Subject: Delivery robot for our wards

We run hospitals and care homes, and our nurses lose hours carrying meals, linen and medicines. We want a self-driving delivery robot with three open shelves, 300 a year, at about 9,000 euros each.

Each shelf carries 10 kg and takes a half-size gastronorm tray (EN 631, 325 x 265 mm), put in short side first and 170 mm high with its cover. Staff load from the left or the right, and patients reach in from a chair, so the shelves should lie between 400 and 1,050 mm above the floor.

The robot may be 600 mm wide and long, 1,350 mm high and 60 kg empty. It must turn round in an 800 mm passage. It runs at 0.75 m/s on the level, climbs ramps of 1 in 12 and crosses 8 mm door sills. Loaded, it must stand on a 10 degree slope in any direction. If power fails on a ramp it must stay put, yet staff must be able to push it away. It has to stop for people, beds and open stairs, and anyone should see at a glance which way it faces.

It works ten hours on a charge, at an average of 60 W, then charges itself. Our docks have an infrared beacon and two sprung contacts, 72 and 94 mm above the floor, at 29.6 V.

Drinks will be spilt on it, and must not reach the electrics.

Our own technicians repair these machines, and we pay for every hour. They should change a battery in ten minutes with hand tools, and reach the electronics without taking the body off.

We understand that you machine, weld, print and form sheet yourselves, and have regular suppliers of castings, extrusions, pressings, mouldings, coatings, gears and circuit boards.

## Design

**What the wards ask of the machine**

At the brief's limits the loaded robot weighs 60 + 30 = 90 kg, or 883 N. A ramp of 1 in 12 takes 73 N of that and rolling about 18 N, so the wheels must push with 91 N. Gathering speed at 0.5 m/s² adds 45 N. The other hard case is tipping, because the shelves put 30 kg high up on a small base.

**A round body, because it turns in 800 mm**

A square body of 600 mm has a diagonal of 849 mm and jams in the passage. A drum of 500 mm that turns about its own middle doesn't. Its furthest points are the rims of the eyes, about 301 mm from the axis, so it sweeps 602 mm.

**Four small wheels in a diamond**

Two driven wheels stand at the sides, 384 mm apart, with one castor in front and one behind. Castors at the four corners look steadier, but on the same 167 mm radius they can swing to only 98 mm fore and aft of the middle. The diamond's nearest tipping edge is about 115 mm away, and the middle stays free for the battery. That is a 640 Wh lithium iron phosphate pack of 5.8 kg, whose underside is 49 mm above the floor.

The chassis plate is 8 mm steel, since weight is welcome there. The decks above are 6 mm aluminium: the upper one weighs about 2.6 kg, where steel would weigh 7.6.

**Keeping the driven wheels on the floor**

Four wheels on a rigid base would leave the driven ones hanging at a sill. Separately sprung wheels would need a preload that suits 90 kg, and would unload the castors of an empty robot. So both drive arms and the rear castor form one rigid rocker, pivoted 100 mm behind the drive axle, which shares out the load.

Two springs, compressed by 8 mm at 7.5 N/mm, add 60 N on each side. Loaded, the drive wheels carry an estimated 45 %, or 397 N, so the ramp asks a friction of 91 / 397 = 0.23. Buffers let the wheels rise about 10 mm and drop 6. The front castor hangs on its own trailing arm, which gives way back and up.

**Torque for an 80 mm wheel**

The ramp asks 91 N x 0.04 m / 2 = 1.8 N m a wheel, and 2.7 with acceleration. A hub motor has room for a rotor of about 50 x 20 mm. At an air-gap shear of 10 kPa that gives 0.8 N m. A gear motor in line with the wheel would be 140 mm long and run into the battery.

The motors therefore lie above and behind, and a toothed belt drives each wheel, from 20 teeth to 24. A 3.5 N m, 214 rpm gear motor gives about 4.1 N m and 178 rpm at the wheel, which is 0.75 m/s. Slots in the arm tension the belt.

Each axle runs in two 6201 bearings, 16 mm apart between centres. The wheel's 199 N acts 67 mm from the inner one, so the outer one carries 199 x 67 / 16 = 830 N from it. A belt pull of about 300 N, 43 mm out, adds up to 810 N, and the sum is still under the static rating of about 3 kN.

A spring-applied brake of 0.2 N m holds 0.2 x 14 x 1.2 = 3.4 N m at the wheel, against 1.5 on the ramp and 3.1 on a 10 degree slope. One of 0.18 N m would hold only 3.0. I go no higher, because both brakes together already slow the loaded robot at 2 x 3.36 / 0.04 / 90 = 1.9 m/s², and at about that rate the first wheel lifts. A knob at the rear lifts both brakes by a Bowden cable, and needs no power.

**Seeing feet, beds and stairs**

A lidar on the cap would look over bed frames and feet. I hang it in a 34 mm slot between two drums, about 200 mm above the floor. Four 24 mm posts carry everything above the slot, and each hides 7.6 degrees, 30 in all. Seven ultrasonic sensors round the drum fill in at the front and sides. The rear post's shadow stays, so the robot reverses at only 0.3 m/s.

Two cliff sensors in front look 15 degrees down, and their axes meet the floor 570 mm ahead of the front castor's contact. On a wet floor (friction 0.25) the robot brakes at 0.45 x 0.25 x 9.81 = 1.1 m/s², so it stops in 255 mm, plus 45 for delay. Two more cover the rear. No bumper reaches round there, so these two also watch for anyone in the rear post's shadow: in reverse, the controller stops the robot as soon as either reads anything but floor within 300 mm. From 0.3 m/s that takes 41 mm, plus 18 for delay. Only the dock may come nearer, at a creep and with its beacon in sight. This rule isn't in the model yet. The two lit eyes show which way it faces, and a camera looks out through each.

**Shelves that take the tray**

The body opens over 93 degrees on each side, 356 mm clear between its inner walls. The levels lie at 490, 708 and 923 mm, and leave 208, 205 and 197 mm of height at the openings. The lower corners are rounded by 55 mm, so on the bottom level a tray goes in short side first.

The shelves are 4 mm aluminium on four bearers. With 100 N in the middle of a 383 mm span, taken by a strip 200 mm wide, the stress is about 18 MPa. Four aluminium uprights behind the inner walls carry them.

**Spilt drinks**

A spill runs down into a bowl under the shelves. A collar stands 14 mm above its floor round the cable opening, and four holes drain it outside. The slot's floor is a second tray, with a gutter and two tubes that drain under the robot.

**Covers at 300 a year**

There are more than ten large covers. If a steel mould for one costs 50,000 euros, ten moulds add about 1,670 euros to each robot of the first year, too much of a 9,000 euro price. So the straight outer walls are 4 mm ABS sheet, rolled hot to one radius, and the skirt, shoulder, bowl and cap are thermoformed, which asks for leaning walls and rounded corners.

Moulds are kept for the rubber bumper and for small pieces, such as 3,600 sensor bezels and 2,400 cover lugs a year. Plates are laser cut, columns and posts turned, and the two drive arms milled, because their bearing seats and pivots must agree. Motors, belts, castors, dampers, sensors and computer are bought.

**Wiring, building and repair**

Cables cross the slot inside the hollow posts, in sleeves of 12 mm bore. Assembly goes upward: chassis, front arm and rocker; lower drum; lower deck; upper deck with its boards; waist and bowl; shelf frame; shell and face; cap. The battery comes last, from below.

With the robot on blocks, four screws let the battery down on its tray. The boards lie under the floor mat and a cover with four screws. With the battery out and the lower plugs parted, six column screws free the whole base.

**Check against the brief**

- Size: met. 516 mm wide, 532 long over eyes and contacts, 1,185 high over the stop button.
- Turning in 800 mm: met, 602.
- Mass: 50 to 55 kg estimated against 60; to be weighed. The wider base adds about 4 kg of steel plate and the larger pack at least 1, which leaves little for ballast.
- Shelf heights and tray: met, 490 to 923 mm, with at least 197 mm of height. The margin is thin on the bottom level, where the opening's flat sill is about 272 mm wide and leaves the tray some 3 mm on each side.
- 10 kg a shelf: met in the middle, 18 MPa against a yield of about 240; a load at the open edge, and sag, to be tested.
- 0.75 m/s: met. Ramp: met in torque, 4.1 N m against 2.7; wet grip to be tested. Gathering speed there asks 136 / 397 = 0.34, so on a wet ramp it must start more gently than at 0.5 m/s².
- 8 mm sill: missed from rest, square on. Both drive wheels must then climb by their own grip, which asks a friction of 24 / 32 = 0.75; at 0.6 they climb about 6 mm, at 0.5 only 4. What a run-up adds is to be tested. For such floors both the wheels and the castors must be larger; their sizes have to be worked out, and larger wheels cost motor and brake torque.
- 10 degree slope: missed on a wet floor; brake torque not shown, tipping and dry grip to be tested; estimated to overturn at about 12. At 90 kg it asks 883 x sin 10° x 0.04 / 2 = 3.1 N m a wheel, and the brakes give 3.4 at their rated torque, under a tenth more, so the maker must guarantee that as their least. Whether they tip the robot, loaded or empty, when they fall in at speed has to be tested. Empty, at 60 kg, they slow it at up to 2 x 3.36 / 0.04 / 60 = 2.8 m/s², so the wider base must keep all wheels down at that rate. Standing there also asks a friction of 883 x sin 10° / 397 = 0.39, more than a wet floor gives, so there it slides. The braked wheels must carry tan 10° / 0.25 = 71 % of the weight, or the castors need brakes too.
- Holding without power: met in torque, 3.4 N m against 1.5; grip on a wet ramp to be tested. Pushing away: the release knob frees the wheels, but the gears' drag has to be measured, as 49 N at the top tips an empty robot.
- Stopping for people, beds and stairs: to be tested, in reverse too, where no bumper backs up the sensors.
- Seeing which way it faces: to be tested; the lit eyes serve it.
- Ten hours: missed as the robot is set. A full discharge at 60 W lasts 640 / 60 = 10.7 h, but it goes to its dock with 20 % left, after 8.5 h. It needs a pack of 60 x 10 / 0.8 = 750 Wh, and more to allow for ageing, so at least 1 kg heavier, and a larger bay, for which the wider base must make room.
- Dock: met, contacts at 72 and 94 mm and a beacon receiver. Its 29.6 V, less about 0.4 in a blocking diode, suits eight cells of 3.65 V.
- Spills and the ten-minute battery change: to be tested. How 50 kg or more get onto blocks by hand has to be worked out first. Boards, driver and computer without removing the body: met, though their outer screws lie under the bowl's edge and need a ball-ended key.
- Price: not costed, which must be done before release. Rolled and formed covers, laser-cut plates and bought drives serve it.

The weak spot is a push at the top. Empty, about 490 N x 115 / 1,150 = 49 N tips the robot, so nobody may lean on it. That is the price of a narrow round base. So the wheels and castors must move outward, on a base nearer the 600 mm allowed, with any ballast low down within the 60 kg. With both some 40 mm further out, and at the full 60 kg, it takes about 588 x 145 / 1,150 = 74 N to tip it, so even then nobody may lean on it. What push it must bear has to be asked of the buyer, then worked out and tested. The bumper is only 8 mm thick and covers only the front half, so it is a last resort at creeping speed.

The wider base, the larger pack, the larger wheels and castors and the braking that a wet slope needs aren't in the model below. They hold up its release, as do the tests of the sill, of the brakes falling in at speed and of the stop in reverse.

design.py (build123d, millimetres) builds the pieces and their assembly, and ends with product, the parts list, where each made piece names the folder of its shop programs. Its other words: bodies: what moves as one, the first standing still; joins: how the copies of a body hold; joints: a tree, each at 0 in the pose drawn; stops: copies that meet at the end of a range; couples: gears, screws, belts and cables; followers: pushed along until they touch; rolls: how it runs on the floor; springs: their two ends; cables: drawn only; order: each copy with the way it comes from, and how far; show: about six seconds of the product at work; along: threaded on before the wire is fixed; carries: the load of its use; yearly: how many are made in a year; spec: the ratings, loads, sizes and flows of such a product; drives: what moves each axis; tools: tool points with their payload. Part 1 of 4:

FILE: design.py
"""Cylindrical three-level delivery robot. It faces -x; its left side is -y."""

from functools import cache
from math import asin, atan, atan2, cos, degrees, hypot, pi, radians, sin, sqrt, tan

from build123d import *


# ---------------------------------------------------------------- covers, from the floor up
R = 250
DRUM_WALL = 4
FORMED_WALL = 3
R_IN = R - DRUM_WALL
R_MID = R - DRUM_WALL / 2
Z_SKIRT, Z_LOWER_DRUM, Z_UPPER_DRUM = 46, 57, 225
Z_SHOULDER, Z_LIGHT, Z_SHELL, Z_CAP, Z_TOP = 372, 416, 462, 1130, 1162
GAP, SEAT = 0.2, 0.1  # a formed cover's gap at its trimmed rim, and the most that its wall runs over
CAP_GAP, SEAL_T = 2, 3  # the shell scatters and grows against the frame, so foam tape closes a gap under the cap
BOND = 0.18  # the light ring's bond line
WAIST_H = 20
Z_BOWL = Z_LIGHT + WAIST_H + 2 * SEAT
DRUM_SEAM = -28  # welded and dressed, at the rear

# Thermoformed pieces, rim at z = 0: the outside's corners (radius, height, rounding) from the flat top to the rim.
SKIRT = [(R - 1, Z_LOWER_DRUM - GAP - Z_SKIRT, 10), (R, 0, 0)]
SLOT_CEILING = [(242.5, 8, 7), (243, 0, 0)]  # air enters between its rim and the drum
SHOULDER = [(227, Z_LIGHT - Z_SHOULDER - GAP, 6), (231, 17, 28), (R - 0.5, 6, 6), (R, 0, 0)]
LIGHT_RING = [(217, Z_BOWL - Z_LIGHT - 2 * GAP, 6), (222, 0, 0)]
BOWL = [(R - 1, Z_SHELL - GAP - Z_BOWL, 22), (R, 0, 0)]  # meets the rolled shell in a bonded seam
CAP = [(205, Z_TOP - Z_CAP - CAP_GAP, 120), (R - 2, 22, 24), (R, 0, 0)]
SKIRT_OPENING, SHOULDER_OPENING, LIGHT_OPENING, BOWL_OPENING, LIDAR_OPENING = 228, 189, 207, 132, 37  # radii

# The slot's floor caps the lower drum, on foam tape. Inside its rim runs a gutter, which two tubes drain under the robot.
Z_RIM, FLOOR_DEPTH, GUTTER_DEPTH, GUTTER_R, GUTTER_BEND = 185, 4, 7, 218, 8
RIM_GAP = 2.2  # it squeezes the tape by more than a quarter
Z_SLOT = Z_RIM - FORMED_WALL - RIM_GAP
SLOT_FLOOR = [(0, FLOOR_DEPTH), (202, FLOOR_DEPTH), (GUTTER_R - 9, GUTTER_DEPTH), (GUTTER_R + 9, GUTTER_DEPTH), (236, 0), (R, 0)]  # radius, depth under the rim
GUTTER_DRAINS, DRAIN_TUBE = (110, 250), (9, 12, Z_RIM - GUTTER_DEPTH - Z_SKIRT)  # angles; bore, outside and length

BUMPER_Z, BUMPER_H, BUMPER_T, BUMPER_ANGLE = 52, 24, 8, 178
BUMPER_SLOT = (2, 3, 15)  # inner wall, width and depth of the ribbon switch's slot
BUMPER_LEAD = (205, 62, 6)  # angle, height and size of its cable's way

WINDOW_Z, WINDOW_W, WINDOW_H, WINDOW_PROUD = 135, 48, 25, 2.5
SONAR_ANGLES, FRONT_CLIFFS = (45, 90, 120, 180, 240, 270, 315), (150, 210)
DOCK_EYE_ANGLE, REAR_CLIFFS = 0, (16, 344)  # the dock's infrared receiver, and the cliff sensors beside it
CLIFF_ANGLES = FRONT_CLIFFS + REAR_CLIFFS
WINDOW_ANGLES = (*SONAR_ANGLES, DOCK_EYE_ANGLE, *CLIFF_ANGLES)
BEZEL_R, BEZEL_W, BEZEL_H, BEZEL_WALL = 242.5, 54, 50, 2  # behind the drum
BEZEL_BOSS, BEZEL_SCREWS = 7, 38
SONAR_BACK, SENSOR_EAR = 14, 2
# A cliff sensor looks down and is turned toward the middle, so that the fans of a pair, 60 degrees each, cover the robot's whole width.
# On a slope, which the inertial unit tells, and in reverse it runs at 0.3 m/s.
CLIFF_TILT, CLIFF_TURN, CLIFF_SEAT = 15, 25, (2.5, 2.5, -4)  # its seat: aside, up and outward in the bezel
CLIFF_BODY, CLIFF_PLAY, CLIFF_SCREWS, CLIFF_EAR = (18, 10, 20), 0.6, [(-13, 0), (13, 0)], 6
CLIFF_MOUNT_H, CLIFF_MOUNT_BACK = 30, 11
BUS_SOCKET, BUS_PITCH, TERMINATOR = (4, 3), 9, (6, 10)  # diameter and depth; between a cliff sensor's two; diameter and length

LUG_R, LUG_W, LUG_H, LUG_T, LUG_NOSE = 226, 24, 22, 3, 6
LOWER_LUGS, UPPER_LUGS = (52, 135, 225, 308), (45, 135, 225, 315)

CONTACT_Z, CONTACT_L, CONTACT_W = (72, 94), 70, 10  # charging contacts at the rear
BLOCK_W, BLOCK_H, BLOCK_T, BLOCK_FLOOR = 90, 46, 8, 2
CONTACT_SLEEVE = (4.2, 6, DRUM_WALL + BLOCK_FLOOR)  # takes the screw's force and the current through the plastic
CONTACT_HOLE = CONTACT_SLEEVE[1] + 0.3
VENT_ANGLE, VENT_Z, VENT_SLOT, VENT_PITCH, VENT_COUNT = 17, 272, (54, 4), 9, 7  # rear grilles
SWITCH_Z, SWITCH_D, SOCKET_ANGLE = 345, 19, -9  # the power switch, and the hand charger's socket beside it
RELEASE_ANGLE, RELEASE_Z, RELEASE_TURN = -14, 80, 90  # the knob that lifts both brakes by a Bowden cable

OPENING_ANGLE, OPENING_Z, OPENING_CORNER = 93, (490, 1120), 55
FACE_Z, FACE_W, FACE_H, FACE_GROOVE = 794, 354, 602, 7  # the groove's outer edge, along the shell
FRAME_T, FRAME_OUT, FRAME_IN = 2, 8, 19  # the strip behind the groove
FACE_BOSS_D, FACE_BOSS_Z = 16, (560, 800, 1030)  # screwed through the front liner, so that the panel comes off
STRIP_Z = (458, 478)  # the strip behind the joint of bowl and shell

EYE_Y, EYE_Z, EYE_X = 89, 912, 258  # EYE_X: the barrel's front
EYE_D, EYE_ROOT_D, EYE_L, EYE_WALL, EYE_LAND = 110, 96, 55, 2.5, 1.5
RIM_D, RIM_BORE, RIM_H, RIM_SPIGOT = 112, 94, 7, 3
LENS_D, LENS_T, LENS_RISE = 100, 2.5, 7
GATE_FLAT = 0.8  # on the lens's edge, down in the rim's bond line: room for the gate's vestige
EYE_FILLET = EYE_WALL / 2  # inside the barrel, between its wall and its floor
MASK_T, MASK_BORE = 2, 18  # a black disc under the lens keeps the lights out of it
EYE_FIXINGS = [(34, 0), (-12, 36), (-12, -36)]  # outward and up from the eye's axis
EYE_WAY, EYE_PLUG = (52, 36), (22, -10)  # the way of camera bar and cable through the barrel's floor, and the plug on the board
FACE_WAY_ANGLE, FACE_WAY = 19, (75, 36)  # their way through the face panel
EYE_BOARD_D, EYE_BOARD_Z, EYE_BOARD_BORE = 103, -6, 18
EYE_BOARD_HOLES = [(x, y) for x in (-20, 20) for y in (-24, 24)]
CAMERA_Z, CAMERA_BOARD, CAMERA_HOLES, CAMERA_D, CAMERA_L = -14, (32, 22, 3), [(-12, 0), (12, 0)], 14, 20
CAMERA_SEAL = (10, 20, 4)  # a foam ring between the camera and the lens
# Both cameras sit on one bar across the front uprights; the face goes on over them, and touches only their foam rings.
CAMERA_BAR, CAMERA_WAY, BAR_SCREWS, BAR_SINK, BAR_THREAD = (212, 32, 10), 12, (-11, 11), 0.7, (3, 11)
BAR_X = EYE_X + CAMERA_Z - CAMERA_BOARD[2]  # its front

STOP_X, STOP_D, STOP_HEAD, STOP_RISE, STOP_TRAVEL = 160, 16, 35, 23, 4


def mirrored(x, y):
    return [(x, y), (-x, y), (-x, -y), (x, -y)]


def both_sides(points):
    """The points on the left side, then on the right."""
    return [(x, side * y) for side in (-1, 1) for x, y in points]


def polar(r, angles):
    return [(r * cos(radians(a)), r * sin(radians(a))) for a in angles]


def about(centre, points):
    return [(centre[0] + x, centre[1] + y) for x, y in points]


# ---------------------------------------------------------------- running gear
WHEEL_D, WHEEL_W, WHEEL_Y = 80, 28, 192
HUB_D, HUB_RIB_D, HUB_RIB_W, HUB_DISH_D, HUB_DISH = 62, 66, 10, 52, 7
DISC_D, DISC_T, WHEEL_SCREWS = 38, 3, polar(14, (45, 135, 225, 315))
CASTOR_X = 167
CASTOR_D = 75  # wheel diameter
CASTOR_W = 25  # tread width
CASTOR_H = 100  # total height, floor to plate top
CASTOR_PL = 77  # plate length
CASTOR_PW = 67  # plate width
CASTOR_PT = 2.5  # plate thickness
CASTOR_HX = 61.5  # bolt holes apart, along the plate's length
CASTOR_HY = 51.5  # bolt holes apart, along its width
CASTOR_HOLE = 8.2  # bolt hole
CASTOR_OFF = 20  # axle behind the swivel axis
CASTOR_HUB = 32  # hub length, between the fork's legs
CASTOR_AXLE = 8  # axle bolt
CASTOR_T = 2.5  # fork sheet thickness
CASTOR_RACE = 50  # diameter of the swivel bearing
CASTOR_RH = 9  # height of the swivel bearing
CASTOR_HOLES = mirrored(CASTOR_HX / 2, CASTOR_HY / 2)
FRONT_WELL, REAR_WELL, CASTOR_RECOIL = 59, 62, 8  # radii; the front castor swings back so far

# The rocker is both arms and a plate across their tails, which carries the rear castor. It is rigid from side to side,
# and shares out any load: 30 % on the front castor, 25 % on the rear one, the rest on the drive wheels.
# An arm, seen from the left with the wheel's axle at (0, 0)
AXLE_Z = WHEEL_D / 2
ARM_Y, ARM_T = 116, 32
PIVOT, MOTOR = (100, 27), (100, 75)  # the body rears about the pivot, so it lies far back
NOSE_X, NOSE = -60, (37, 47)  # its end; its underside and top
TAIL_X, TAIL = (139, 167), (33, CASTOR_H - AXLE_Z)
MOTOR_PAD, REBATE_R = 31, 10
PAD_FRONT, PAD_BACK, PAD_TOP = MOTOR[0] - MOTOR_PAD, MOTOR[0] + MOTOR_PAD, MOTOR[1] + MOTOR_PAD
ARM_CORNERS = [(-22, -22, 22), (13, -22, 22), (35, 13, 20), (114, 13, 12), (136, TAIL[0], 10), (TAIL_X[1], TAIL[0], 2), (TAIL_X[1], TAIL[1], 2),
               (PAD_BACK, TAIL[1], 8), (PAD_BACK, PAD_TOP, 30), (PAD_FRONT, PAD_TOP, 30), (PAD_FRONT, NOSE[1], 8),
               (NOSE_X, NOSE[1], 2), (NOSE_X, NOSE[0], 2), (-35, NOSE[0], 8), (-22, 14, 20)]
TAIL_SCREWS, TAIL_THREAD = [(148, 140), (159, 125)], (6, 14)  # seen from above
TAIL_DOWELS, DOWEL, DOWEL_DEPTH, DOWEL_HOLE = [(146, 123), (161, 142)], (4, 16), 8, 10  # they set the wheels in line
DOWEL_SLOT = (4.6, DOWEL[0] + 0.03)  # in the plate, each outer dowel slips into a slot that points at the inner one
MOTOR_WALL, MOTOR_PILOT, MOTOR_SLIDE = 6, 26, 3
MOTOR_SCREWS = polar(21, (45, 135, 225, 315))
BEARING, BEARING_RACE = (12, 32, 10), (18.4, 19)  # 6201-2RS
BEARING_SEAT = BEARING[1] - 0.02  # N7
BEARING_LIP, LIP_D, SPACER_L, PULLEY_SPACER_L = 2, 28, 6, 4
BEARING_Z = (ARM_T - BEARING_LIP - 2 * BEARING[2] - SPACER_L, ARM_T - BEARING_LIP - BEARING[2])
GROOVE_D, GROOVE_W = 33.7, 1.3  # DIN 472, 32 x 1.2
BUSH = (10, 12, 15, 18, 1)  # bore, outside, length, flange, its thickness
INNER_SPACER, OUTER_SPACER = (12.1, 18), (LIP_D, 31.8)
WASHER, AXLE_WASHER = (5.3, 10, 1), (5.3, 15, 1.2)  # ISO 7089 and ISO 7093, M5

# HTD 5M drive, 20 teeth to 24
PITCH, BELT_W, BELT_TEETH, MOTOR_TEETH, WHEEL_TEETH = 5, 15, 72, 20, 24
BELT_BACK, BELT_LAND, BELT_TOOTH = 1.17, 0.57, [(0.6, 1.9), (1.05, 1.55), (1.35, 0.9), (1.55, 0)]
PULLEY_L, PULLEY_HUB, PULLEY_FLANGE = 28, 8, 1.5
PULLEY_Y = ARM_Y + ARM_T - BEARING_LIP + PULLEY_SPACER_L
BELT_Y = PULLEY_Y + (PULLEY_HUB + PULLEY_L) / 2
MOTOR_Y = ARM_Y + ARM_T - MOTOR_WALL
MOTOR_SHAFT = (10, 34, 0.5)  # diameter, length, depth of the flat

# The belt's guard, from the arm's outer face and along the belt
GUARD_R, GUARD_WALL, GUARD_Z = 25, 2, (7.5, 33.5)
GUARD_STEP = (WHEEL_D / 2 + 3, 28.5)  # radius and height of its step behind the wheel
GUARD_SCREWS, GUARD_BOSS, GUARD_THREAD = [(50, 0), (70, 0)], 9, (4, 9)

# The axle, from the back of its flange
AXLE_Y = PULLEY_Y + PULLEY_L
AXLE_D, AXLE_L = 12, AXLE_Y - ARM_Y - BEARING_Z[0] - 0.3
FLANGE_D, FLANGE_T, PILOT_D, PILOT_L, PILOT_PLAY = 38, 6, 16, 4, 0.05
KEY_W, KEY_L, KEY_DEPTH, KEY_AT = 4, 18, 2.5, -15  # DIN 6885 A 4 x 4
AXLE_THREAD = (5, 16)
HUB_RECESS_D = 44

# The rocker's plate, pivots and stops
ROCKER_T = 8
ROCKER_CORNERS = [(132, 104, 6), (TAIL_X[0] + 1, 114, 6), (TAIL_X[0] + 1, ARM_Y + ARM_T, 3), (TAIL_X[1], ARM_Y + ARM_T, 3), (TAIL_X[1], 85, 20), (202, 45, 10)]
PIVOT_BLOCK, PIVOT_PLAY = (44, 15, 20), 0.2
PIVOT_SCREWS, PIVOT_THREAD = [(-15, 0), (15, 0)], (5, 14)
BUSH_Y = ARM_Y - PIVOT_PLAY - BUSH[4]
PIVOT_Y = BUSH_Y - PIVOT_BLOCK[1] / 2
PIN_D, PIN_HEAD, PIN_GROOVE = 9.96, (14, 3), (9.6, 1.1)  # groove: DIN 471, 10 x 1
PIN_LAND = (10.08, 6.5)  # knurled, and pressed into the arm
PIN_GRIP = ARM_T + BUSH[4] + PIVOT_BLOCK[1] + 2 * PIVOT_PLAY
PIN_L = PIN_GRIP + PIN_GROOVE[1] + 2.3
BUFFER_X, BUFFER_D, BUFFER_H, BUFFER_EDGE = (-46, 152), (25, 21), 10, 1.5  # under nose and tail; across its foot and its top
BUFFER_STUD, BUFFER_PLATE = (6, 10), 2
ARM_MID = ARM_Y + ARM_T / 2
Z_PIVOT = AXLE_Z + PIVOT[1]

# The front castor's arm trails from a high hinge, so that the wheel gives way back and up at a sill. It has the rocker's blocks, bushes and pins
HINGE_X, HINGE_Y, CASTOR_ARM_T = -205, 54, 8  # HINGE_Y: the inner faces of its posts
HINGE_BUSH_Y = HINGE_Y - PIVOT_PLAY - BUSH[4]
HINGE_BLOCK_Y = HINGE_BUSH_Y - PIVOT_BLOCK[1] / 2
CASTOR_ARM_CORNERS = [(HINGE_X - PIVOT_BLOCK[0] / 2, HINGE_BUSH_Y, 3), (-180, HINGE_BUSH_Y, 10), (-148, 84, 8), (-119, 84, 8), (-108, 20, 10)]
HINGE_POST_W, HINGE_POST_TOP, HINGE_POST_SCREWS = 25, 10, [(0, -8), (0, 8)]
PILLARS = both_sides([(-133, 72)])  # they carry the buffers that the arm rests on

# A spring stands on each arm under the lower deck, round a damper. At ride height the dampers' gas holds their plungers right out,
# so the body stands level under any load, and only a bump drives them in
SPRING_D, SPRING_WIRE, SPRING_COILS, SPRING_FREE = 32, 3.2, 6, 84  # 7.5 N a mm: 60 N on each side of the rocker, 215 N on the castor's arm
SEAT_T, SEAT_H, SEAT_SPIGOT, SEAT_THREAD = 3, 7, 25, (5, 11)
Z_ARM_TOP, Z_CASTOR_ARM_TOP = AXLE_Z + NOSE[1], CASTOR_H + CASTOR_ARM_T
ROCKER_SPRINGS, CASTOR_SPRING = both_sides([(0, ARM_MID)]), (-125, 0)
DAMPER_D, PLUNGER_D, PLUNGER_GUIDE, ROCKER_STROKE, CASTOR_STROKE = 18, 13, 10, 12, 8

# ---------------------------------------------------------------- frame
CHASSIS_R, CHASSIS_T = 239, 8
Z_CHASSIS = Z_SKIRT + FORMED_WALL
Z_BASE = Z_CHASSIS + CHASSIS_T
WELLS = [(-32, 126, BUSH_Y, 153), (-32, 72, 150, 186), (-47, 48, 172, 218)]  # of arm, guard and wheel: x from, to, y from, to
Z_HINGE = Z_CASTOR_ARM_TOP + Z_PIVOT - Z_BASE
BATTERY, BATTERY_X, BATTERY_PLAY = (156, 192, 112), -20, 2  # it stands on a tray, and drops out through the chassis
BATTERY_BAY = (BATTERY[0] + 2 * BATTERY_PLAY, BATTERY[1] + 2 * BATTERY_PLAY)
PACK_HEAD, PACK_HEAD_AT = (30, 46, 14), (25, -22)  # on the pack's top: its plug goes in from the front, its fuse from behind
PACK_PLUG, PACK_FUSE, PACK_SOCKET = (18, 22, 9), (14, 19, 5), 8  # both go in so deep
TRAY, TRAY_T, TRAY_SCREW = (202, 208), 4, (91, 95)
STRAP_Y, STRAP_W, STRAP_T, STRAP_FOOT, STRAP_SCREW = 70, 25, 2, 15, 91
PAD_L, PAD_T, PAD_FITTED = 140, 6, 4  # foam under each strap, squeezed by a third
COLUMN_D, COLUMN_THREAD, COLUMN_SPIGOT = 20, (6, 20), (14, 3.5)
COLUMNS, WAIST_COLUMNS = both_sides([(-135, 135), (75, 202), (187, 100)]), mirrored(155, 85)
DECK_R, DECK_T, DECK_OPENING = 233, 6, 100
Z_SLOT_FLOOR, Z_GUTTER = Z_RIM - FLOOR_DEPTH, Z_RIM - GUTTER_DEPTH
Z_LOWER_DECK = Z_GUTTER - FORMED_WALL - DECK_T
ROCKER_SPRING_L, CASTOR_SPRING_L = (Z_LOWER_DECK - z - 2 * SEAT_T for z in (Z_ARM_TOP, Z_CASTOR_ARM_TOP))
Z_SLOT_CEILING = 219
Z_UPPER_DECK = Z_SLOT_CEILING + FORMED_WALL
Z_DECK = Z_UPPER_DECK + DECK_T
POST_R, POST_D = 182, 24
POST_HOLE, STOP_HOLE = POST_D + 1, STOP_D + 0.25  # in the covers
POSTS = polar(POST_R, (0, 90, 180, 270))
POST_L = Z_UPPER_DECK - Z_LOWER_DECK - DECK_T
POST_THREAD, POST_PITCH, POST_END, POST_BORE, POST_MOUTH, POST_RELIEF = 20, 1.5, 18, 14.25, 0.8, (17.8, 3)  # M20 x 1.5
POST_SLEEVE = (12, 14, POST_L + 2 * POST_END + 8)  # bonded in the bore, it stands out of both mouths
FLOOR_SCREWS, CEILING_SCREWS, SKIRT_SCREWS = polar(GUTTER_R, range(0, 360, 60)), mirrored(100, 170), polar(234, range(30, 360, 60))
DRAIN_TUBES, DRAIN_WAY = polar(GUTTER_R, GUTTER_DRAINS), DRAIN_TUBE[1] + 2
CLIP_D, CLIP_W, CLIP_T, CLIP_REACH, CLIP_STANDOFF = 12, 10, 1.2, 14, 30  # P-clips under the lower deck; the screw lies CLIP_REACH from the cables
POWER_CLIP, MOTOR_CLIPS = (118, 44), both_sides([(36, POST_R - CLIP_REACH)])  # their screws
WAIST_R, WAIST_T, WAIST_OPENING = 214, 4, 150
Z_WAIST = Z_LIGHT - FORMED_WALL - WAIST_T
WAIST_STANDOFFS = polar(197, (0, 90, 180, 270))
# The bowl is a basin under the load body: a collar and seals keep a spill from the boards, and it drains outside the light ring.
COLLAR_R, COLLAR_T, COLLAR_H = BOWL_OPENING - 0.2, 2, 18
GROMMET_BORE, GROMMET_HOLE, GROMMET_FLANGE, GROMMET_LIP = 19.4, 26, (32, 2.5), 27.6
POST_GROMMET = POST_D - COLUMN_D  # a post's grommet is so much wider
DRAINS, DRAIN_D, SEALING_WASHER = polar(223, (65, 135, 225, 295)), 6, (4.3, 9, 0.8)
BODY_PLATE_R, BODY_PLATE_T, MAT_T = 243, 6, 3
Z_BODY_PLATE = OPENING_Z[0] - MAT_T - BODY_PLATE_T
Z_FRAME = Z_BODY_PLATE + BODY_PLATE_T
HATCH_R, KEY_HOLE = 140, 12  # the ways to the boards, and to the bowl's screws
COVER_R, COVER_T, COVER_SCREWS = 154, 3, polar(147, (45, 135, 225, 315))  # flush in a rebate, under the mat
HATCH_REBATE = COVER_R + 0.4
FINGER_HOLES, FINGER_D = polar(164, (90, 270)), 28  # they reach under the cover's edge
RISER, RISER_ANGLE, STOP_RISER, RISER_W = (209, 109), 19, (230, 0), 14  # where cables climb inside the walls
TIE_BASE, TIE_LOOP, TIE_BAND = (19, 1.5), (9.6, 8), (2.5, 1)
TIES = [(0, RISER_ANGLE, 600), (0, 0, 600), (0, 0, 1050), *[(1, a, z) for a in (-RISER_ANGLE, RISER_ANGLE) for z in (600, 740)]]  # liner, angle, height
INLINE_PLUG = (12, 24, 8)  # a mated pair in its clip
CHARGE_PLUG_X, SENSOR_PLUG, EYE_PLUG_Z = 40, (-120, -64), 950
TOP_PLATE_T, Z_TOP_PLATE = 3, 1122
CAP_BOSSES = [*mirrored(STOP_X, 35), (0, -150), (0, 150)]  # two of them take a blow on the stop button
CAP_BOSS_D, CAP_BOSS_L = 20, Z_TOP - FORMED_WALL - Z_TOP_PLATE - TOP_PLATE_T
INSERT = (4, 5, 8)  # thread, outside, length
LINER_R, LINER_T, LINER_X, LINER_ANGLE = 330, 2, -109, 59  # inner radius, and its centre for the rear wall
FACE_BOSS_R = LINER_X + LINER_R + LINER_T
FACE_BOSS_L = R_IN - 0.15 - FACE_BOSS_R
LINER_LEAD = (19.5, 8, 8)  # angle, size, and depth under a shelf of the lights' cable hole
UPRIGHT, UPRIGHT_ANGLE = (15, 20), 9.5
UPRIGHT_L = Z_TOP_PLATE - Z_FRAME
BEARER, BEARER_HOLE, BEARER_THREAD = (32, 20, 10), 25, (5, 15)  # flat under the shelf, behind its lit edge
BEARER_SPACER = (5.3, 10, LINER_T + 0.2)  # takes the screw's force through the liner
BEARER_R = LINER_R + LINER_T - BEARER_SPACER[2]

# ---------------------------------------------------------------- shelves
SHELF_Z, SHELF_T, SHELF_R = (708, 923), 4, 236
GUIDE_R, GUIDE_H, GUIDE_ANGLE = (222, 242), 10, 93
# The strip's back sticks to the inner wall of a groove under the shelf, so its lights shine outward through the guide.
LIGHT_GROOVE_R, LIGHT_GROOVE, LIGHT_STRIP = 225, (3, 4.4), (2, 4)  # the inner wall; width and depth of groove and strip

# ---------------------------------------------------------------- electrics
POWER_BOARD, CONTROL_BOARD, BOARD_T, BOARD_EDGE, STANDOFF_H = (80, 144), (80, 116), 1.6, 5, 10
POWER_AT, CONTROL_AT, DRIVER_AT, COMPUTER_AT = (118, 0), (-118, 0), (0, -112), (0, 112)
POWER_PLUGS = {"battery": (25, -60), "driver": (-24, -60), "charge": (32, -12.5), "switch": (32, 11), "stop": (34, 28),
               "fan": (-34, 40), "computer": (-33, 26), "controller": (-17, 66), "charger": (7, 14), "left brake": (-34, -20), "right brake": (-34, -10)}
CONTROL_PLUGS = {"power": (34, -18), "driver": (19.5, -52), "computer": (20, 52), "speaker": (34, 12), "battery": (34, -38), "sensors": (-34, -16), "bumper": (-34, -39),
                 "waist": (-34, 35), "left eye": (-20, -52), "right eye": (-20, 52), "left shelves": (0, -52), "right shelves": (0, 52)}
UNIT, UNIT_FLANGE, UNIT_HOLES = (128, 96), (150, 3), mirrored(70, 35)
DRIVER_H, COMPUTER_H, SOCKET_H = 31, 45, 6
LIDAR_BASE, LIDAR_TURRET, LIDAR_HOLES = (77, 15), (68, 24), mirrored(28, 28)
LIDAR_PLATE, LIDAR_PLATE_T, LIDAR_STANDOFFS = 110, 3, mirrored(48, 48)
PANEL_R, PANEL_W, PANEL_H, PANEL_FOOT, PANEL_T = 240, 70, 80, 40, 4  # carries the fan, or the speaker
PANEL_BORE, PANEL_HOLES, PANEL_SCREWS = 56, mirrored(25, 25), [(-30, -28), (-30, 28)]
FAN_T, SPEAKER_T = 15, 3
WAIST_STRIP_R = 202

EDGE_BREAK = 0.4  # on handled plates that are too large to tumble
CLEARANCE = {3: 3.4, 4: 4.5, 5: 5.5, 6: 6.6, 8: 9}
COARSE = {3: 0.5, 4: 0.7, 5: 0.8, 6: 1, 8: 1.25}
SINK = 2.24  # ISO 10642: the head over the thread's diameter
UP = (Align.CENTER, Align.CENTER, Align.MIN)
DOWN = (Align.CENTER, Align.CENTER, Align.MAX)


def turned_to(points, angle):
    return [(x * cos(radians(angle)) - y * sin(radians(angle)), x * sin(radians(angle)) + y * cos(radians(angle))) for x, y in points]


def board_holes(size):
    x, y = size[0] / 2 - BOARD_EDGE, size[1] / 2 - BOARD_EDGE
    return [*mirrored(x, y), (-x, 0), (x, 0)]


def on_liners(r):
    """Points at radius r from the liners' centres, in line with the four uprights."""
    return mirrored(LINER_X + r * cos(radians(UPRIGHT_ANGLE)), r * sin(radians(UPRIGHT_ANGLE)))


UPRIGHTS = on_liners(LINER_R + LINER_T + UPRIGHT[0] / 2)
SHELF_SCREWS = on_liners(BEARER_R - BEARER_HOLE)
HINGE_POSTS = both_sides([(HINGE_X, HINGE_Y + ARM_T / 2)])
HINGE_POST_FEET = [foot for post in HINGE_POSTS for foot in about(post, HINGE_POST_SCREWS)]
HINGE_FEET = both_sides(about((HINGE_X, HINGE_BLOCK_Y), PIVOT_SCREWS))
SPRINGS = [*ROCKER_SPRINGS, CASTOR_SPRING]
FRONT_CASTOR_HOLES, REAR_CASTOR_HOLES = (about((x, 0), turned_to(CASTOR_HOLES, 90)) for x in (-CASTOR_X, CASTOR_X))
PIVOT_FEET = both_sides(about((PIVOT[0], PIVOT_Y), PIVOT_SCREWS))
BUFFERS = both_sides([(x, ARM_MID) for x in BUFFER_X])
STRAP_FEET, TRAY_SCREWS = about((BATTERY_X, 0), mirrored(STRAP_SCREW, STRAP_Y)), about((BATTERY_X, 0), mirrored(*TRAY_SCREW))
PANEL_FEET = [p for a in (-VENT_ANGLE, VENT_ANGLE) for p in turned_to(about((PANEL_R, 0), PANEL_SCREWS), a)]
UNIT_FEET = about(DRIVER_AT, UNIT_HOLES) + about(COMPUTER_AT, UNIT_HOLES)
BOARD_FEET = about(POWER_AT, board_holes(POWER_BOARD)) + about(CONTROL_AT, board_holes(CONTROL_BOARD))

# Screw holes of each piece: (kind, thread, places). "sunk" is countersunk from above, "sunk under" from below.
CHASSIS_HOLES = [("clear", 6, COLUMNS + HINGE_POST_FEET + PILLARS), ("clear", 5, PIVOT_FEET), ("tap", 6, BUFFERS), ("tap", 5, TRAY_SCREWS),
                 ("tap", 4, SKIRT_SCREWS + polar(LUG_R, LOWER_LUGS))]
ROCKER_HOLES = [("clear", 6, both_sides(TAIL_SCREWS)), ("tap", 8, REAR_CASTOR_HOLES)]
CASTOR_ARM_HOLES = [("clear", 5, HINGE_FEET), ("tap", 8, FRONT_CASTOR_HOLES), ("tap", 5, [CASTOR_SPRING])]
TRAY_HOLES = [("clear", 5, TRAY_SCREWS), ("tap", 5, STRAP_FEET)]
LOWER_DECK_HOLES = [("sunk", 6, COLUMNS), ("sunk", 5, SPRINGS), ("tap", 4, [*FLOOR_SCREWS, POWER_CLIP, *MOTOR_CLIPS])]
UPPER_DECK_HOLES = [("sunk under", 6, WAIST_COLUMNS), ("tap", 4, PANEL_FEET + UNIT_FEET + polar(LUG_R, UPPER_LUGS)),
                    ("tap", 3, BOARD_FEET + LIDAR_STANDOFFS + CEILING_SCREWS)]
WAIST_HOLES = [("tap", 4, WAIST_STANDOFFS)]
BODY_HOLES = [("sunk", 6, WAIST_COLUMNS), ("clear", 6, UPRIGHTS)]
REBATE_HOLES, COVER_HOLES = [("tap", 3, COVER_SCREWS)], [("sunk", 3, COVER_SCREWS)]
TOP_HOLES = [("clear", 6, UPRIGHTS), ("sunk under", 4, CAP_BOSSES)]
SHELF_HOLES = [("sunk", 4, SHELF_SCREWS)]
LIDAR_PLATE_HOLES = [("clear", 3, LIDAR_HOLES + LIDAR_STANDOFFS)]
DISC_HOLES = [("clear", 4, WHEEL_SCREWS)]
SKIRT_HOLES = [("clear", 4, SKIRT_SCREWS)]
SLOT_FLOOR_HOLES = [("clear", 4, FLOOR_SCREWS)]
SLOT_CEILING_HOLES = [("sunk", 3, CEILING_SCREWS)]
STANDOFF_HOLES = [("clear", 4, WAIST_STANDOFFS)]


# ================================================================ shared features
def screw_holes(holes, top, bottom=0):
    """Cuts a table of screw holes through the part that is being built."""
    for kind, d, places in holes:
        face = Location((0, 0, bottom), (180, 0, 0)) if kind == "sunk under" else Location((0, 0, top))
        with Locations(*[Pos(x, y) * face for x, y in places]):
            if kind.startswith("sunk"):
                CounterSinkHole(CLEARANCE[d] / 2, SINK * d / 2, counter_sink_angle=90)
            else:
                Hole((d if kind == "tap" else CLEARANCE[d]) / 2)


def rounded_polygon(corners):
    """A face through corners (x, y, radius)."""
    with BuildSketch() as sketch:
        Polygon(*[c[:2] for c in corners], align=None)
        for x, y, radius in corners:
            if radius:
                fillet(sketch.vertices().sort_by_distance((x, y, 0))[0], radius)
    return sketch.sketch


def dome(corners, inset=0, foot=0):
    """The solid inside a formed piece's outside, less inset; it runs on foot below the rim."""
    (r1, z1, _), (r0, z0, _) = corners[-2:]
    deep = 80
    half = [*corners[:-1], (r0 + (r0 - r1) * deep / (z1 - z0), z0 - deep, 0)]
    outline = rounded_polygon([*[(-r, z, f) for r, z, f in half], *reversed(half)])
    with BuildPart() as solid:
        with BuildSketch(Plane.XZ):
            add(outline)
            if inset:
                offset(amount=-inset)
            with Locations((0, -foot)):
                Rectangle(2 * R, 2 * deep, align=Align.MIN, mode=Mode.INTERSECT)
        revolve(axis=Axis.Z)
    return solid.part


def oblong(width, height, z, corner=None):
    """An outline on the unrolled wall, about the height z; without a corner radius its ends are round."""
    with BuildSketch() as sketch:
        with Locations((0, z)):
            if corner:
                RectangleRounded(width, height, corner)
            else:
                SlotOverall(max(width, height), min(width, height), rotation=90 * (height > width))
    return sketch.sketch


def wrapped(outline, angle, r=R_MID):
    """What an outline on the flat sheet covers once the sheet is rolled to radius r: its edges point at the axis."""
    def section(reach):
        def spot(p):
            return Vector(reach, reach * tan(p.X / r), p.Y)
        return Wire([Edge.make_line(spot(e @ 0), spot(e @ 1)) if e.geom_type == GeomType.LINE
                     else Edge.make_spline([spot(e @ (k / 12)) for k in range(13)], parameters=list(range(13)))
                     for e in outline.wire().order_edges()])
    return Solid.make_loft([section(0.6 * R), section(1.05 * R)], ruled=True).rotate(Axis.Z, angle)


def radial(angle, r, z):
    """A place on a round wall: its z points outward and its y up."""
    return Rot(0, 0, angle) * Plane((r, 0, z), (0, 1, 0), (1, 0, 0)).location


def radial_holes(holes, r):
    for size in {d for _, _, d in holes}:
        with Locations(*[radial(angle, r, z) for angle, z, d in holes if d == size]):
            Cylinder(size / 2, 4 * DRUM_WALL, mode=Mode.SUBTRACT)


def bent(points, t, plane):
    """The section of sheet t thick, bent to an inside radius of t, along a line through its middle."""
    with BuildSketch(plane) as sketch:
        with BuildLine():
            FilletPolyline(*points, radius=1.5 * t)
        trace(line_width=t)
    return sketch.sketch


def top_hat(span, height, foot, t):
    """The middle line of a bridge with that room under it."""
    half = [((span + t) / 2, height + t / 2), ((span + t) / 2, t / 2), (span / 2 + t + foot, t / 2)]
    return [(-u, v) for u, v in reversed(half)] + half


def rims(part, radius):
    return part.edges().filter_by(GeomType.CIRCLE).filter_by(lambda e: abs(e.radius - radius) < 1e-3)


# ================================================================ formed covers
def make_skirt():
    with BuildPart() as skirt:
        add(dome(SKIRT))
        add(dome(SKIRT, FORMED_WALL, 1), mode=Mode.SUBTRACT)
        Hole(SKIRT_OPENING)
        screw_holes(SKIRT_HOLES, SKIRT[0][1])
    return skirt.part


def slot_tray():
    """It is formed face down: z = 0 is the top of its rim."""
    with BuildPart() as tray:
        with BuildSketch(Plane.XZ):
            with BuildLine():
                FilletPolyline(*[(r, depth + FORMED_WALL / 2) for r, depth in SLOT_FLOOR], radius=GUTTER_BEND)
            trace(line_width=FORMED_WALL)
        revolve(axis=Axis.Z)
    return tray.part


def make_slot_floor():
    with BuildPart() as floor:
        add(slot_tray())
        with Locations(*POSTS):
            Hole((GROMMET_HOLE + POST_GROMMET) / 2)
        with Locations(*DRAIN_TUBES):
            Hole(DRAIN_TUBE[1] / 2 + 0.05)
        screw_holes(SLOT_FLOOR_HOLES, 0)
    return floor.part


def make_slot_ceiling():
    with BuildPart() as ceiling:
        add(dome(SLOT_CEILING))
        add(dome(SLOT_CEILING, FORMED_WALL, 1), mode=Mode.SUBTRACT)
        Hole(LIDAR_OPENING)
        with Locations(*POSTS):
            Hole(POST_HOLE / 2)
        screw_holes(SLOT_CEILING_HOLES, SLOT_CEILING[0][1])
    return ceiling.part


def make_shoulder():
    with BuildPart() as shoulder:
        add(dome(SHOULDER))
        add(dome(SHOULDER, FORMED_WALL, 1), mode=Mode.SUBTRACT)
        Hole(SHOULDER_OPENING)
        screw_holes(STANDOFF_HOLES, SHOULDER[0][1])
    return shoulder.part


def make_light_ring():
    with BuildPart() as ring:
        add(dome(LIGHT_RING))
        add(dome(LIGHT_RING, FORMED_WALL, 1), mode=Mode.SUBTRACT)
        Hole(LIGHT_OPENING)
    return ring.part


def make_bowl():
    with BuildPart() as bowl:
        add(dome(BOWL))
        add(dome(BOWL, DRUM_WALL, 1), mode=Mode.SUBTRACT)
        Hole(BOWL_OPENING)
        with Locations(*WAIST_COLUMNS):
            Hole(GROMMET_HOLE / 2)
        with Locations(*DRAINS):
            Hole(DRAIN_D / 2)
        screw_holes(STANDOFF_HOLES, BOWL[0][1])
    return bowl.part


def make_cap():
    with BuildPart() as cap:
        add(dome(CAP))
        add(dome(CAP, FORMED_WALL, 1), mode=Mode.SUBTRACT)
        with Locations((STOP_X, 0)):
            Hole(STOP_HOLE / 2)  # IEC 60947-5-1, 16 mm
    return cap.part


# ================================================================ rolled covers
# Each has its cut-outs as (outline, angle), and its round holes as (angle, height, diameter); z = 0 is its lower edge, but the middle of the face panel and its frame.
def lower_drum_cuts():
    window = oblong(WINDOW_W + 1, WINDOW_H + 0.6, WINDOW_Z - Z_LOWER_DRUM)
    holes = [(0, z - Z_LOWER_DRUM, CONTACT_HOLE) for z in CONTACT_Z] + [(BUMPER_LEAD[0], BUMPER_LEAD[1] - Z_LOWER_DRUM + 2, BUMPER_LEAD[2])]
    return [(window, a) for a in WINDOW_ANGLES], holes + [(RELEASE_ANGLE, RELEASE_Z - Z_LOWER_DRUM, SWITCH_D + 0.3)]


def upper_drum_cuts():
    heights = [VENT_Z - Z_UPPER_DRUM + (k - VENT_COUNT // 2) * VENT_PITCH for k in range(VENT_COUNT)]
    holes = [(a, SWITCH_Z - Z_UPPER_DRUM, SWITCH_D + 0.3) for a in (0, SOCKET_ANGLE)]
    return [(oblong(*VENT_SLOT, z), a) for a in (-VENT_ANGLE, VENT_ANGLE) for z in heights], holes


def face_outline(grow, z=0):
    return oblong(FACE_W + 2 * grow, FACE_H + 2 * grow, z)


def face_ways():
    return [(oblong(*FACE_WAY, EYE_Z - FACE_Z, 3), side * FACE_WAY_ANGLE) for side in (-1, 1)]


# The shell is rolled and welded as a whole tube, and trimmed cold: the router comes from over each upright edge of the two openings in turn.
TRIM_ANGLE = 90 - OPENING_ANGLE / 2
TRIMS = {TRIM_ANGLE: 1, 180 - TRIM_ANGLE: -1, 180 + TRIM_ANGLE: 1, 360 - TRIM_ANGLE: -1}  # the edge's angle, and the side where its opening lies
TRIM_LAP, FACE_SWEEP, FACE_ARCS = 4, 85, 5  # each cut runs on past the middle; the face's round ends are flat there


def shell_trims(angle):
    """Half an opening and, at the front, half the face's hole, as the router sees them; x runs round the shell and y up."""
    side, half = TRIMS[angle], FACE_W / 2
    low, high = (z - Z_SHELL for z in OPENING_Z)
    reach = side * (R * sin(radians(OPENING_ANGLE / 2)) + TRIM_LAP)
    outlines = [rounded_polygon([(0, low, OPENING_CORNER), (reach, low, 0), (reach, high, 0), (0, high, OPENING_CORNER)])]
    if 90 < angle < 270:
        reach = -side * (R * sin(radians(TRIM_ANGLE)) + TRIM_LAP)
        quarter = polar(half, [FACE_SWEEP * k / FACE_ARCS for k in range(FACE_ARCS + 1)])
        top, foot = ([(-side * R * sin(radians(TRIM_ANGLE) - s / R_MID), FACE_Z - Z_SHELL + way * (FACE_H / 2 - half + z)) for s, z in quarter] for way in (1, -1))
        with BuildSketch() as face:
            with BuildLine():
                for points, heading in ((top, (0, 1)), (foot, (0, -1))):
                    for start, end in zip(points, points[1:]):
                        heading = TangentArc(start, end, tangent=heading) % 1
                Line(foot[0], top[0])
                Polyline(top[-1], (reach, top[-1][1]), (reach, foot[-1][1]), foot[-1])
            make_face()
        outlines.append(face.sketch)
    return outlines


def face_angle(y):
    return degrees(asin(y / R))


FACE_SCREWS = [(side * face_angle(EYE_Y + out), EYE_Z + up) for side in (1, -1) for out, up in EYE_FIXINGS]
FACE_HOLES = [(a, z - FACE_Z, CLEARANCE[3]) for a, z in FACE_SCREWS]
BEARER_Z = [z - SHELF_T - BEARER[2] / 2 for z in SHELF_Z]
LINER_H = UPRIGHT_L - 0.5
LINER_HOLES = [(a, z - Z_FRAME, BEARER_SPACER[1] + 0.4) for a in (-UPRIGHT_ANGLE, UPRIGHT_ANGLE) for z in BEARER_Z] + [
    (LINER_LEAD[0], z - LINER_LEAD[2] - Z_FRAME, LINER_LEAD[1]) for z in SHELF_Z]
FRONT_LINER_HOLES = LINER_HOLES + [(0, z - Z_FRAME, CLEARANCE[4]) for z in FACE_BOSS_Z]


def drum(height, outlines, holes):
    with BuildPart() as wall:
        with BuildSketch():
            Circle(R)
            Circle(R_IN, mode=Mode.SUBTRACT)
        extrude(amount=height)
        add([wrapped(outline, angle) for outline, angle in outlines], mode=Mode.SUBTRACT)
        radial_holes(holes, R_MID)
    return wall.part


def make_lower_drum():
    return drum(Z_SLOT - Z_LOWER_DRUM, *lower_drum_cuts())


def make_upper_drum():
    return drum(Z_SHOULDER - Z_UPPER_DRUM, *upper_drum_cuts())


def make_body_shell():
    cuts = [radial(angle, R / 2, 0) * extrude(outline, amount=R, dir=(0, 0, 1)) for angle in TRIMS for outline in shell_trims(angle)]
    with BuildPart() as shell:
        add(hoop(R, DRUM_WALL, Z_CAP - Z_SHELL))
        for cut in cuts:
            add(cut, mode=Mode.SUBTRACT)
    return shell.part


def make_face_panel():
    with BuildPart() as panel:
        Cylinder(R, 2 * FACE_H, rotation=(0, 0, 180))
        Cylinder(R_IN, 2 * FACE_H, rotation=(0, 0, 180), mode=Mode.SUBTRACT)
        add(wrapped(face_outline(-FACE_GROOVE), 0), mode=Mode.INTERSECT)
        add([wrapped(outline, angle) for outline, angle in face_ways()], mode=Mode.SUBTRACT)
        radial_holes(FACE_HOLES, R_MID)
    return panel.part


def make_face_frame():
    """Seats the face panel in the shell, and is the groove's floor."""
    with BuildPart() as frame:
        Cylinder(R_IN, 2 * FACE_H, rotation=(0, 0, 180))
        Cylinder(R_IN - FRAME_T, 2 * FACE_H, rotation=(0, 0, 180), mode=Mode.SUBTRACT)
        add(wrapped(face_outline(FRAME_OUT), 0, R_IN - FRAME_T / 2), mode=Mode.INTERSECT)
        add(wrapped(face_outline(-FRAME_IN), 0, R_IN - FRAME_T / 2), mode=Mode.SUBTRACT)
    return frame.part


STRIP_R = R_IN - 0.2  # bond line


def hoop(outside, wall, height):
    with BuildPart() as part:
        with BuildSketch():
            Circle(outside)
            Circle(outside - wall, mode=Mode.SUBTRACT)
        extrude(amount=height)
    return part.part


def make_joint_strip():
    return hoop(STRIP_R, FRAME_T, STRIP_Z[1] - STRIP_Z[0])


def make_bowl_collar():
    return hoop(COLLAR_R, COLLAR_T, COLLAR_H)

def liner_wall(holes):
    with BuildPart() as liner:
        with BuildSketch(Plane.XZ.rotated((0, 0, -LINER_ANGLE / 2))):
            with Locations((LINER_R, 0)):
                Rectangle(LINER_T, LINER_H, align=Align.MIN)
        revolve(axis=Axis.Z, revolution_arc=LINER_ANGLE)
        radial_holes(holes, LINER_R)
    return liner.part


def make_liner():
    return liner_wall(LINER_HOLES)


def make_front_liner():
    return liner_wall(FRONT_LINER_HOLES)


# ================================================================ plates
def chassis_outline():
    with BuildSketch() as wells:
        for x0, x1, y0, y1 in WELLS:
            with Locations((x0, y0)):
                Rectangle(x1 - x0, y1 - y0, align=Align.MIN)
        fillet(wells.vertices(), 3)
        mirror(about=Plane.XZ)
    with BuildSketch() as bay:
        with Locations((BATTERY_X, 0)):
            Rectangle(*BATTERY_BAY)
            with Locations((0, -STRAP_Y), (0, STRAP_Y)):
                Rectangle(BATTERY_BAY[0] + 2 * (STRAP_T + STRAP_FOOT + BATTERY_PLAY), STRAP_W + 2 * BATTERY_PLAY)
        SlotCenterPoint((BATTERY_X - BATTERY[0] / 2, 0), (-CASTOR_X, 0), 2 * FRONT_WELL)
        fillet(bay.vertices().filter_by(lambda v: v.X > 1 - CASTOR_X), 3)
    with BuildSketch() as sketch:
        Circle(CHASSIS_R)
        with Locations((CASTOR_X, 0)):
            Circle(REAR_WELL, mode=Mode.SUBTRACT)
        with Locations(*DRAIN_TUBES):
            Circle(DRAIN_WAY / 2, mode=Mode.SUBTRACT)
        add([wells.sketch, bay.sketch], mode=Mode.SUBTRACT)
    return sketch.sketch


def battery_tray_outline():
    with BuildSketch() as sketch:
        with Locations((BATTERY_X, 0)):
            Rectangle(*TRAY)
        with Locations((CASTOR_RECOIL - CASTOR_X, 0)):
            Circle(FRONT_WELL, mode=Mode.SUBTRACT)
        fillet(sketch.vertices().filter_by(lambda v: abs(v.Y) > 1), 6)
    return sketch.sketch


def symmetric_outline(corners):
    return rounded_polygon([*[(x, -y, r) for x, y, r in corners], *reversed(corners)])


def rocker_plate_outline():
    return symmetric_outline(ROCKER_CORNERS)


def castor_arm_outline():
    return symmetric_outline(CASTOR_ARM_CORNERS)


def lower_deck_outline():
    with BuildSketch() as sketch:
        Circle(DECK_R)
        Circle(DECK_OPENING, mode=Mode.SUBTRACT)
        with Locations(*DRAIN_TUBES):
            Circle(DRAIN_WAY / 2, mode=Mode.SUBTRACT)
        with Locations(*POSTS):
            Circle((POST_THREAD + 0.4) / 2, mode=Mode.SUBTRACT)
    return sketch.sketch


def upper_deck_outline():
    with BuildSketch() as sketch:
        Circle(DECK_R)
        RectangleRounded(LIDAR_BASE[0] + 4, LIDAR_BASE[0] + 4, 8, mode=Mode.SUBTRACT)
        with Locations(*POSTS):
            Circle((POST_THREAD + 0.4) / 2, mode=Mode.SUBTRACT)
    return sketch.sketch


def waist_plate_outline():
    with BuildSketch() as sketch:
        Circle(WAIST_R)
        Circle(WAIST_OPENING, mode=Mode.SUBTRACT)
        with Locations(*WAIST_COLUMNS):
            Circle((COLUMN_SPIGOT[0] + 0.4) / 2, mode=Mode.SUBTRACT)
    return sketch.sketch


def cable_notches(places):
    """Slots from each place out through a round plate's edge."""
    with BuildSketch() as sketch:
        for x, y in places:
            with Locations(Location((x, y, 0), degrees(atan2(y, x))) * Pos(RISER_W - 2, 0)):
                SlotCenterToCenter(2 * RISER_W, RISER_W)
    return sketch.sketch


def body_plate_outline():
    with BuildSketch() as sketch:
        Circle(BODY_PLATE_R)
        add(cable_notches([*mirrored(*RISER), STOP_RISER]), mode=Mode.SUBTRACT)
        Circle(HATCH_R, mode=Mode.SUBTRACT)
        with Locations(*WAIST_STANDOFFS):
            Circle(KEY_HOLE / 2, mode=Mode.SUBTRACT)
        with Locations(*FINGER_HOLES):
            Circle(FINGER_D / 2, mode=Mode.SUBTRACT)
    return sketch.sketch


def top_plate_outline():
    with BuildSketch() as sketch:
        Circle(R_IN - 0.4)  # centres the shell
        add(cable_notches([STOP_RISER]), mode=Mode.SUBTRACT)
    return sketch.sketch


def level_outline(r):
    """A load level: round to r at the openings, and 0.5 clear of both liners."""
    with BuildSketch() as sketch:
        Circle(r)
        for x in (LINER_X, -LINER_X):
            with Locations((x, 0)):
                Circle(LINER_R - 0.5, mode=Mode.INTERSECT)
    return sketch.sketch


def shelf_outline():
    return level_outline(SHELF_R)


def floor_mat_outline():
    return level_outline(R_IN - 0.5)


def service_cover_outline():
    with BuildSketch() as sketch:
        Circle(COVER_R)
    return sketch.sketch


def lidar_plate_outline():
    with BuildSketch() as sketch:
        RectangleRounded(LIDAR_PLATE, LIDAR_PLATE, 6)
        Circle(10, mode=Mode.SUBTRACT)
    return sketch.sketch


def ring_outline(outside, bore):
    with BuildSketch() as sketch:
        Circle(outside / 2)
        Circle(bore / 2, mode=Mode.SUBTRACT)
    return sketch.sketch


def hub_disc_outline():
    return ring_outline(DISC_D, 8)


def eye_mask_outline():
    return ring_outline(LENS_D, MASK_BORE)


def plate(outline, thickness, holes=(), broken=False):
    with BuildPart() as part:
        extrude(outline, amount=thickness, dir=(0, 0, 1))
        if broken:
            chamfer(part.faces().filter_by(Plane.XY).edges(), EDGE_BREAK)
        screw_holes(holes, thickness)
    return part.part


def make_chassis_plate():
    return plate(chassis_outline(), CHASSIS_T, CHASSIS_HOLES, broken=True)


def make_battery_tray():
    return plate(battery_tray_outline(), TRAY_T, TRAY_HOLES)


def dowel_slots():
    """They take up the scatter of the dowels' distance; their flanks keep the arms from turning."""
    with BuildSketch() as sketch:
        for (x0, y0), (x, y) in zip(both_sides(TAIL_DOWELS[:1]), both_sides(TAIL_DOWELS[1:])):
            with Locations((x, y)):
                SlotOverall(*DOWEL_SLOT, rotation=degrees(atan2(y - y0, x - x0)))
    return sketch.sketch


def make_rocker_plate():
    with BuildPart() as rocker:
        add(plate(rocker_plate_outline(), ROCKER_T, ROCKER_HOLES))
        with Locations(*both_sides(TAIL_DOWELS[:1])):
            Hole(DOWEL[0] / 2)  # H7
        extrude(dowel_slots(), amount=ROCKER_T, dir=(0, 0, 1), mode=Mode.SUBTRACT)
    return rocker.part


def make_castor_arm():
    return plate(castor_arm_outline(), CASTOR_ARM_T, CASTOR_ARM_HOLES)


def make_lower_deck():
    return plate(lower_deck_outline(), DECK_T, LOWER_DECK_HOLES)


def make_upper_deck():
    return plate(upper_deck_outline(), DECK_T, UPPER_DECK_HOLES)


def make_waist_plate():
    return plate(waist_plate_outline(), WAIST_T, WAIST_HOLES)


def make_body_plate():
    with BuildPart() as floor:
        add(plate(body_plate_outline(), BODY_PLATE_T, BODY_HOLES + REBATE_HOLES))
        with Locations((0, 0, BODY_PLATE_T)):
            Hole(HATCH_REBATE, COVER_T)
    return floor.part


def make_top_plate():
    return plate(top_plate_outline(), TOP_PLATE_T, TOP_HOLES)


def make_shelf():
    return plate(shelf_outline(), SHELF_T, SHELF_HOLES, broken=True)


def make_floor_mat():
    return plate(floor_mat_outline(), MAT_T)


def make_service_cover():
    return plate(service_cover_outline(), COVER_T, COVER_HOLES)


def make_lidar_plate():
    return plate(lidar_plate_outline(), LIDAR_PLATE_T, LIDAR_PLATE_HOLES)


def make_hub_disc():
    return plate(hub_disc_outline(), DISC_T, DISC_HOLES)


def make_eye_mask():
    return plate(eye_mask_outline(), MASK_T)


# ================================================================ bent steel
STRAP_LINE = top_hat(BATTERY_BAY[0], BATTERY[2] + PAD_FITTED, STRAP_FOOT, STRAP_T)
PANEL_LINE = [(-PANEL_FOOT, PANEL_T / 2), (-PANEL_T / 2, PANEL_T / 2), (-PANEL_T / 2, PANEL_H)]
STRAP_HOLES = [("clear", 5, [(0, -STRAP_SCREW), (0, STRAP_SCREW)])]
PANEL_FOOT_HOLES = [("clear", 4, PANEL_SCREWS)]


def make_battery_strap():
    with BuildPart() as strap:
        extrude(bent(STRAP_LINE, STRAP_T, Plane.YZ), amount=STRAP_W / 2, both=True)
        screw_holes(STRAP_HOLES, 0)
    return strap.part


def make_vent_panel():
    """Stands on z = 0, with its outer face at x = 0."""
    with BuildPart() as panel:
        extrude(bent(PANEL_LINE, PANEL_T, Plane.XZ), amount=PANEL_W / 2, both=True)
        screw_holes(PANEL_FOOT_HOLES, 0)
        with Locations(radial(0, 0, VENT_Z - Z_DECK)):
            Hole(PANEL_BORE / 2)
            with Locations(*PANEL_HOLES):
                Hole(4 / 2)
    return panel.part


# ================================================================ milled and sawn
BELT_ANGLE = degrees(atan2(MOTOR[1], MOTOR[0]))
GUARD_FEET = turned_to(GUARD_SCREWS, BELT_ANGLE)
ARM_SEAT = (ROCKER_SPRINGS[0][0], NOSE[1], ARM_T / 2)


def motor_slots():
    """The motor slides along the belt, to tension it."""
    with BuildSketch() as sketch:
        with Locations(MOTOR):
            SlotCenterToCenter(MOTOR_SLIDE, MOTOR_PILOT + 0.4, rotation=BELT_ANGLE)
        with Locations(*about(MOTOR, MOTOR_SCREWS)):
            SlotCenterToCenter(MOTOR_SLIDE, CLEARANCE[5], rotation=BELT_ANGLE)
    return sketch.sketch


@cache
def make_left_arm():
    """z = 0 is its inner face."""
    with BuildPart() as arm:
        extrude(rounded_polygon(ARM_CORNERS), amount=ARM_T, dir=(0, 0, 1))
        with BuildSketch():  # the rebate for the gearbox
            with Locations((TAIL_X[0], NOSE[1])):
                RectangleRounded(TAIL_X[0], MOTOR[1], REBATE_R, align=(Align.MAX, Align.MIN))
        extrude(amount=ARM_T - MOTOR_WALL, mode=Mode.SUBTRACT)
        extrude(motor_slots(), amount=ARM_T, dir=(0, 0, 1), mode=Mode.SUBTRACT)
        Hole(LIP_D / 2)
        Cylinder(BEARING_SEAT / 2, ARM_T - BEARING_LIP, align=UP, mode=Mode.SUBTRACT)
        with Locations(PIVOT):
            Hole(BUSH[0] / 2)  # H7
        chamfer([rims(arm, BEARING_SEAT / 2).sort_by(Axis.Z)[0], *rims(arm, BUSH[0] / 2)], 0.4)
        with Locations((0, 0, BEARING_Z[0])):
            Cylinder(GROOVE_D / 2, GROOVE_W, align=DOWN, mode=Mode.SUBTRACT)
        for places, (d, depth) in ((TAIL_SCREWS, TAIL_THREAD), (TAIL_DOWELS, (DOWEL[0], DOWEL_HOLE))):
            with Locations(*[Location((x, TAIL[1], y - ARM_Y), (-90, 0, 0)) for x, y in places]):
                Hole(d / 2, depth)
        with Locations(*[(x, y, ARM_T) for x, y in GUARD_FEET]):
            Hole(GUARD_THREAD[0] / 2, GUARD_THREAD[1])
        with Locations(Location(ARM_SEAT, (-90, 0, 0))):
            Hole(SEAT_THREAD[0] / 2, SEAT_THREAD[1])
    return arm.part


def make_right_arm():
    with BuildPart() as arm:
        add(make_left_arm())
        mirror(about=Plane.YZ, mode=Mode.REPLACE)
    return arm.part


def make_pivot_block():
    """Stands on z = 0, with its bore along y."""
    with BuildPart() as block:
        Box(*PIVOT_BLOCK, align=UP)
        with Locations(Location((0, 0, Z_PIVOT - Z_BASE), (90, 0, 0))):
            Hole(BUSH[1] / 2)  # H7
        chamfer(rims(block, BUSH[1] / 2).sort_by(Axis.Y)[-1], 0.4)
        with Locations(*PIVOT_SCREWS):
            Hole(PIVOT_THREAD[0] / 2, PIVOT_THREAD[1])
    return block.part


HINGE_POST_H = Z_HINGE - Z_BASE + HINGE_POST_TOP


def make_hinge_post():
    """Stands on z = 0, with its bore along y."""
    with BuildPart() as post:
        Box(HINGE_POST_W, ARM_T, HINGE_POST_H, align=UP)
        with Locations(Location((0, 0, Z_HINGE - Z_BASE), (90, 0, 0))):
            Hole(BUSH[0] / 2)  # H7
        chamfer(rims(post, BUSH[0] / 2).sort_by(Axis.Y)[-1], 0.4)
        with Locations(*HINGE_POST_SCREWS):
            Hole(TAIL_THREAD[0] / 2, TAIL_THREAD[1])
    return post.part


def make_drain_tube():
    return sleeve(*DRAIN_TUBE)
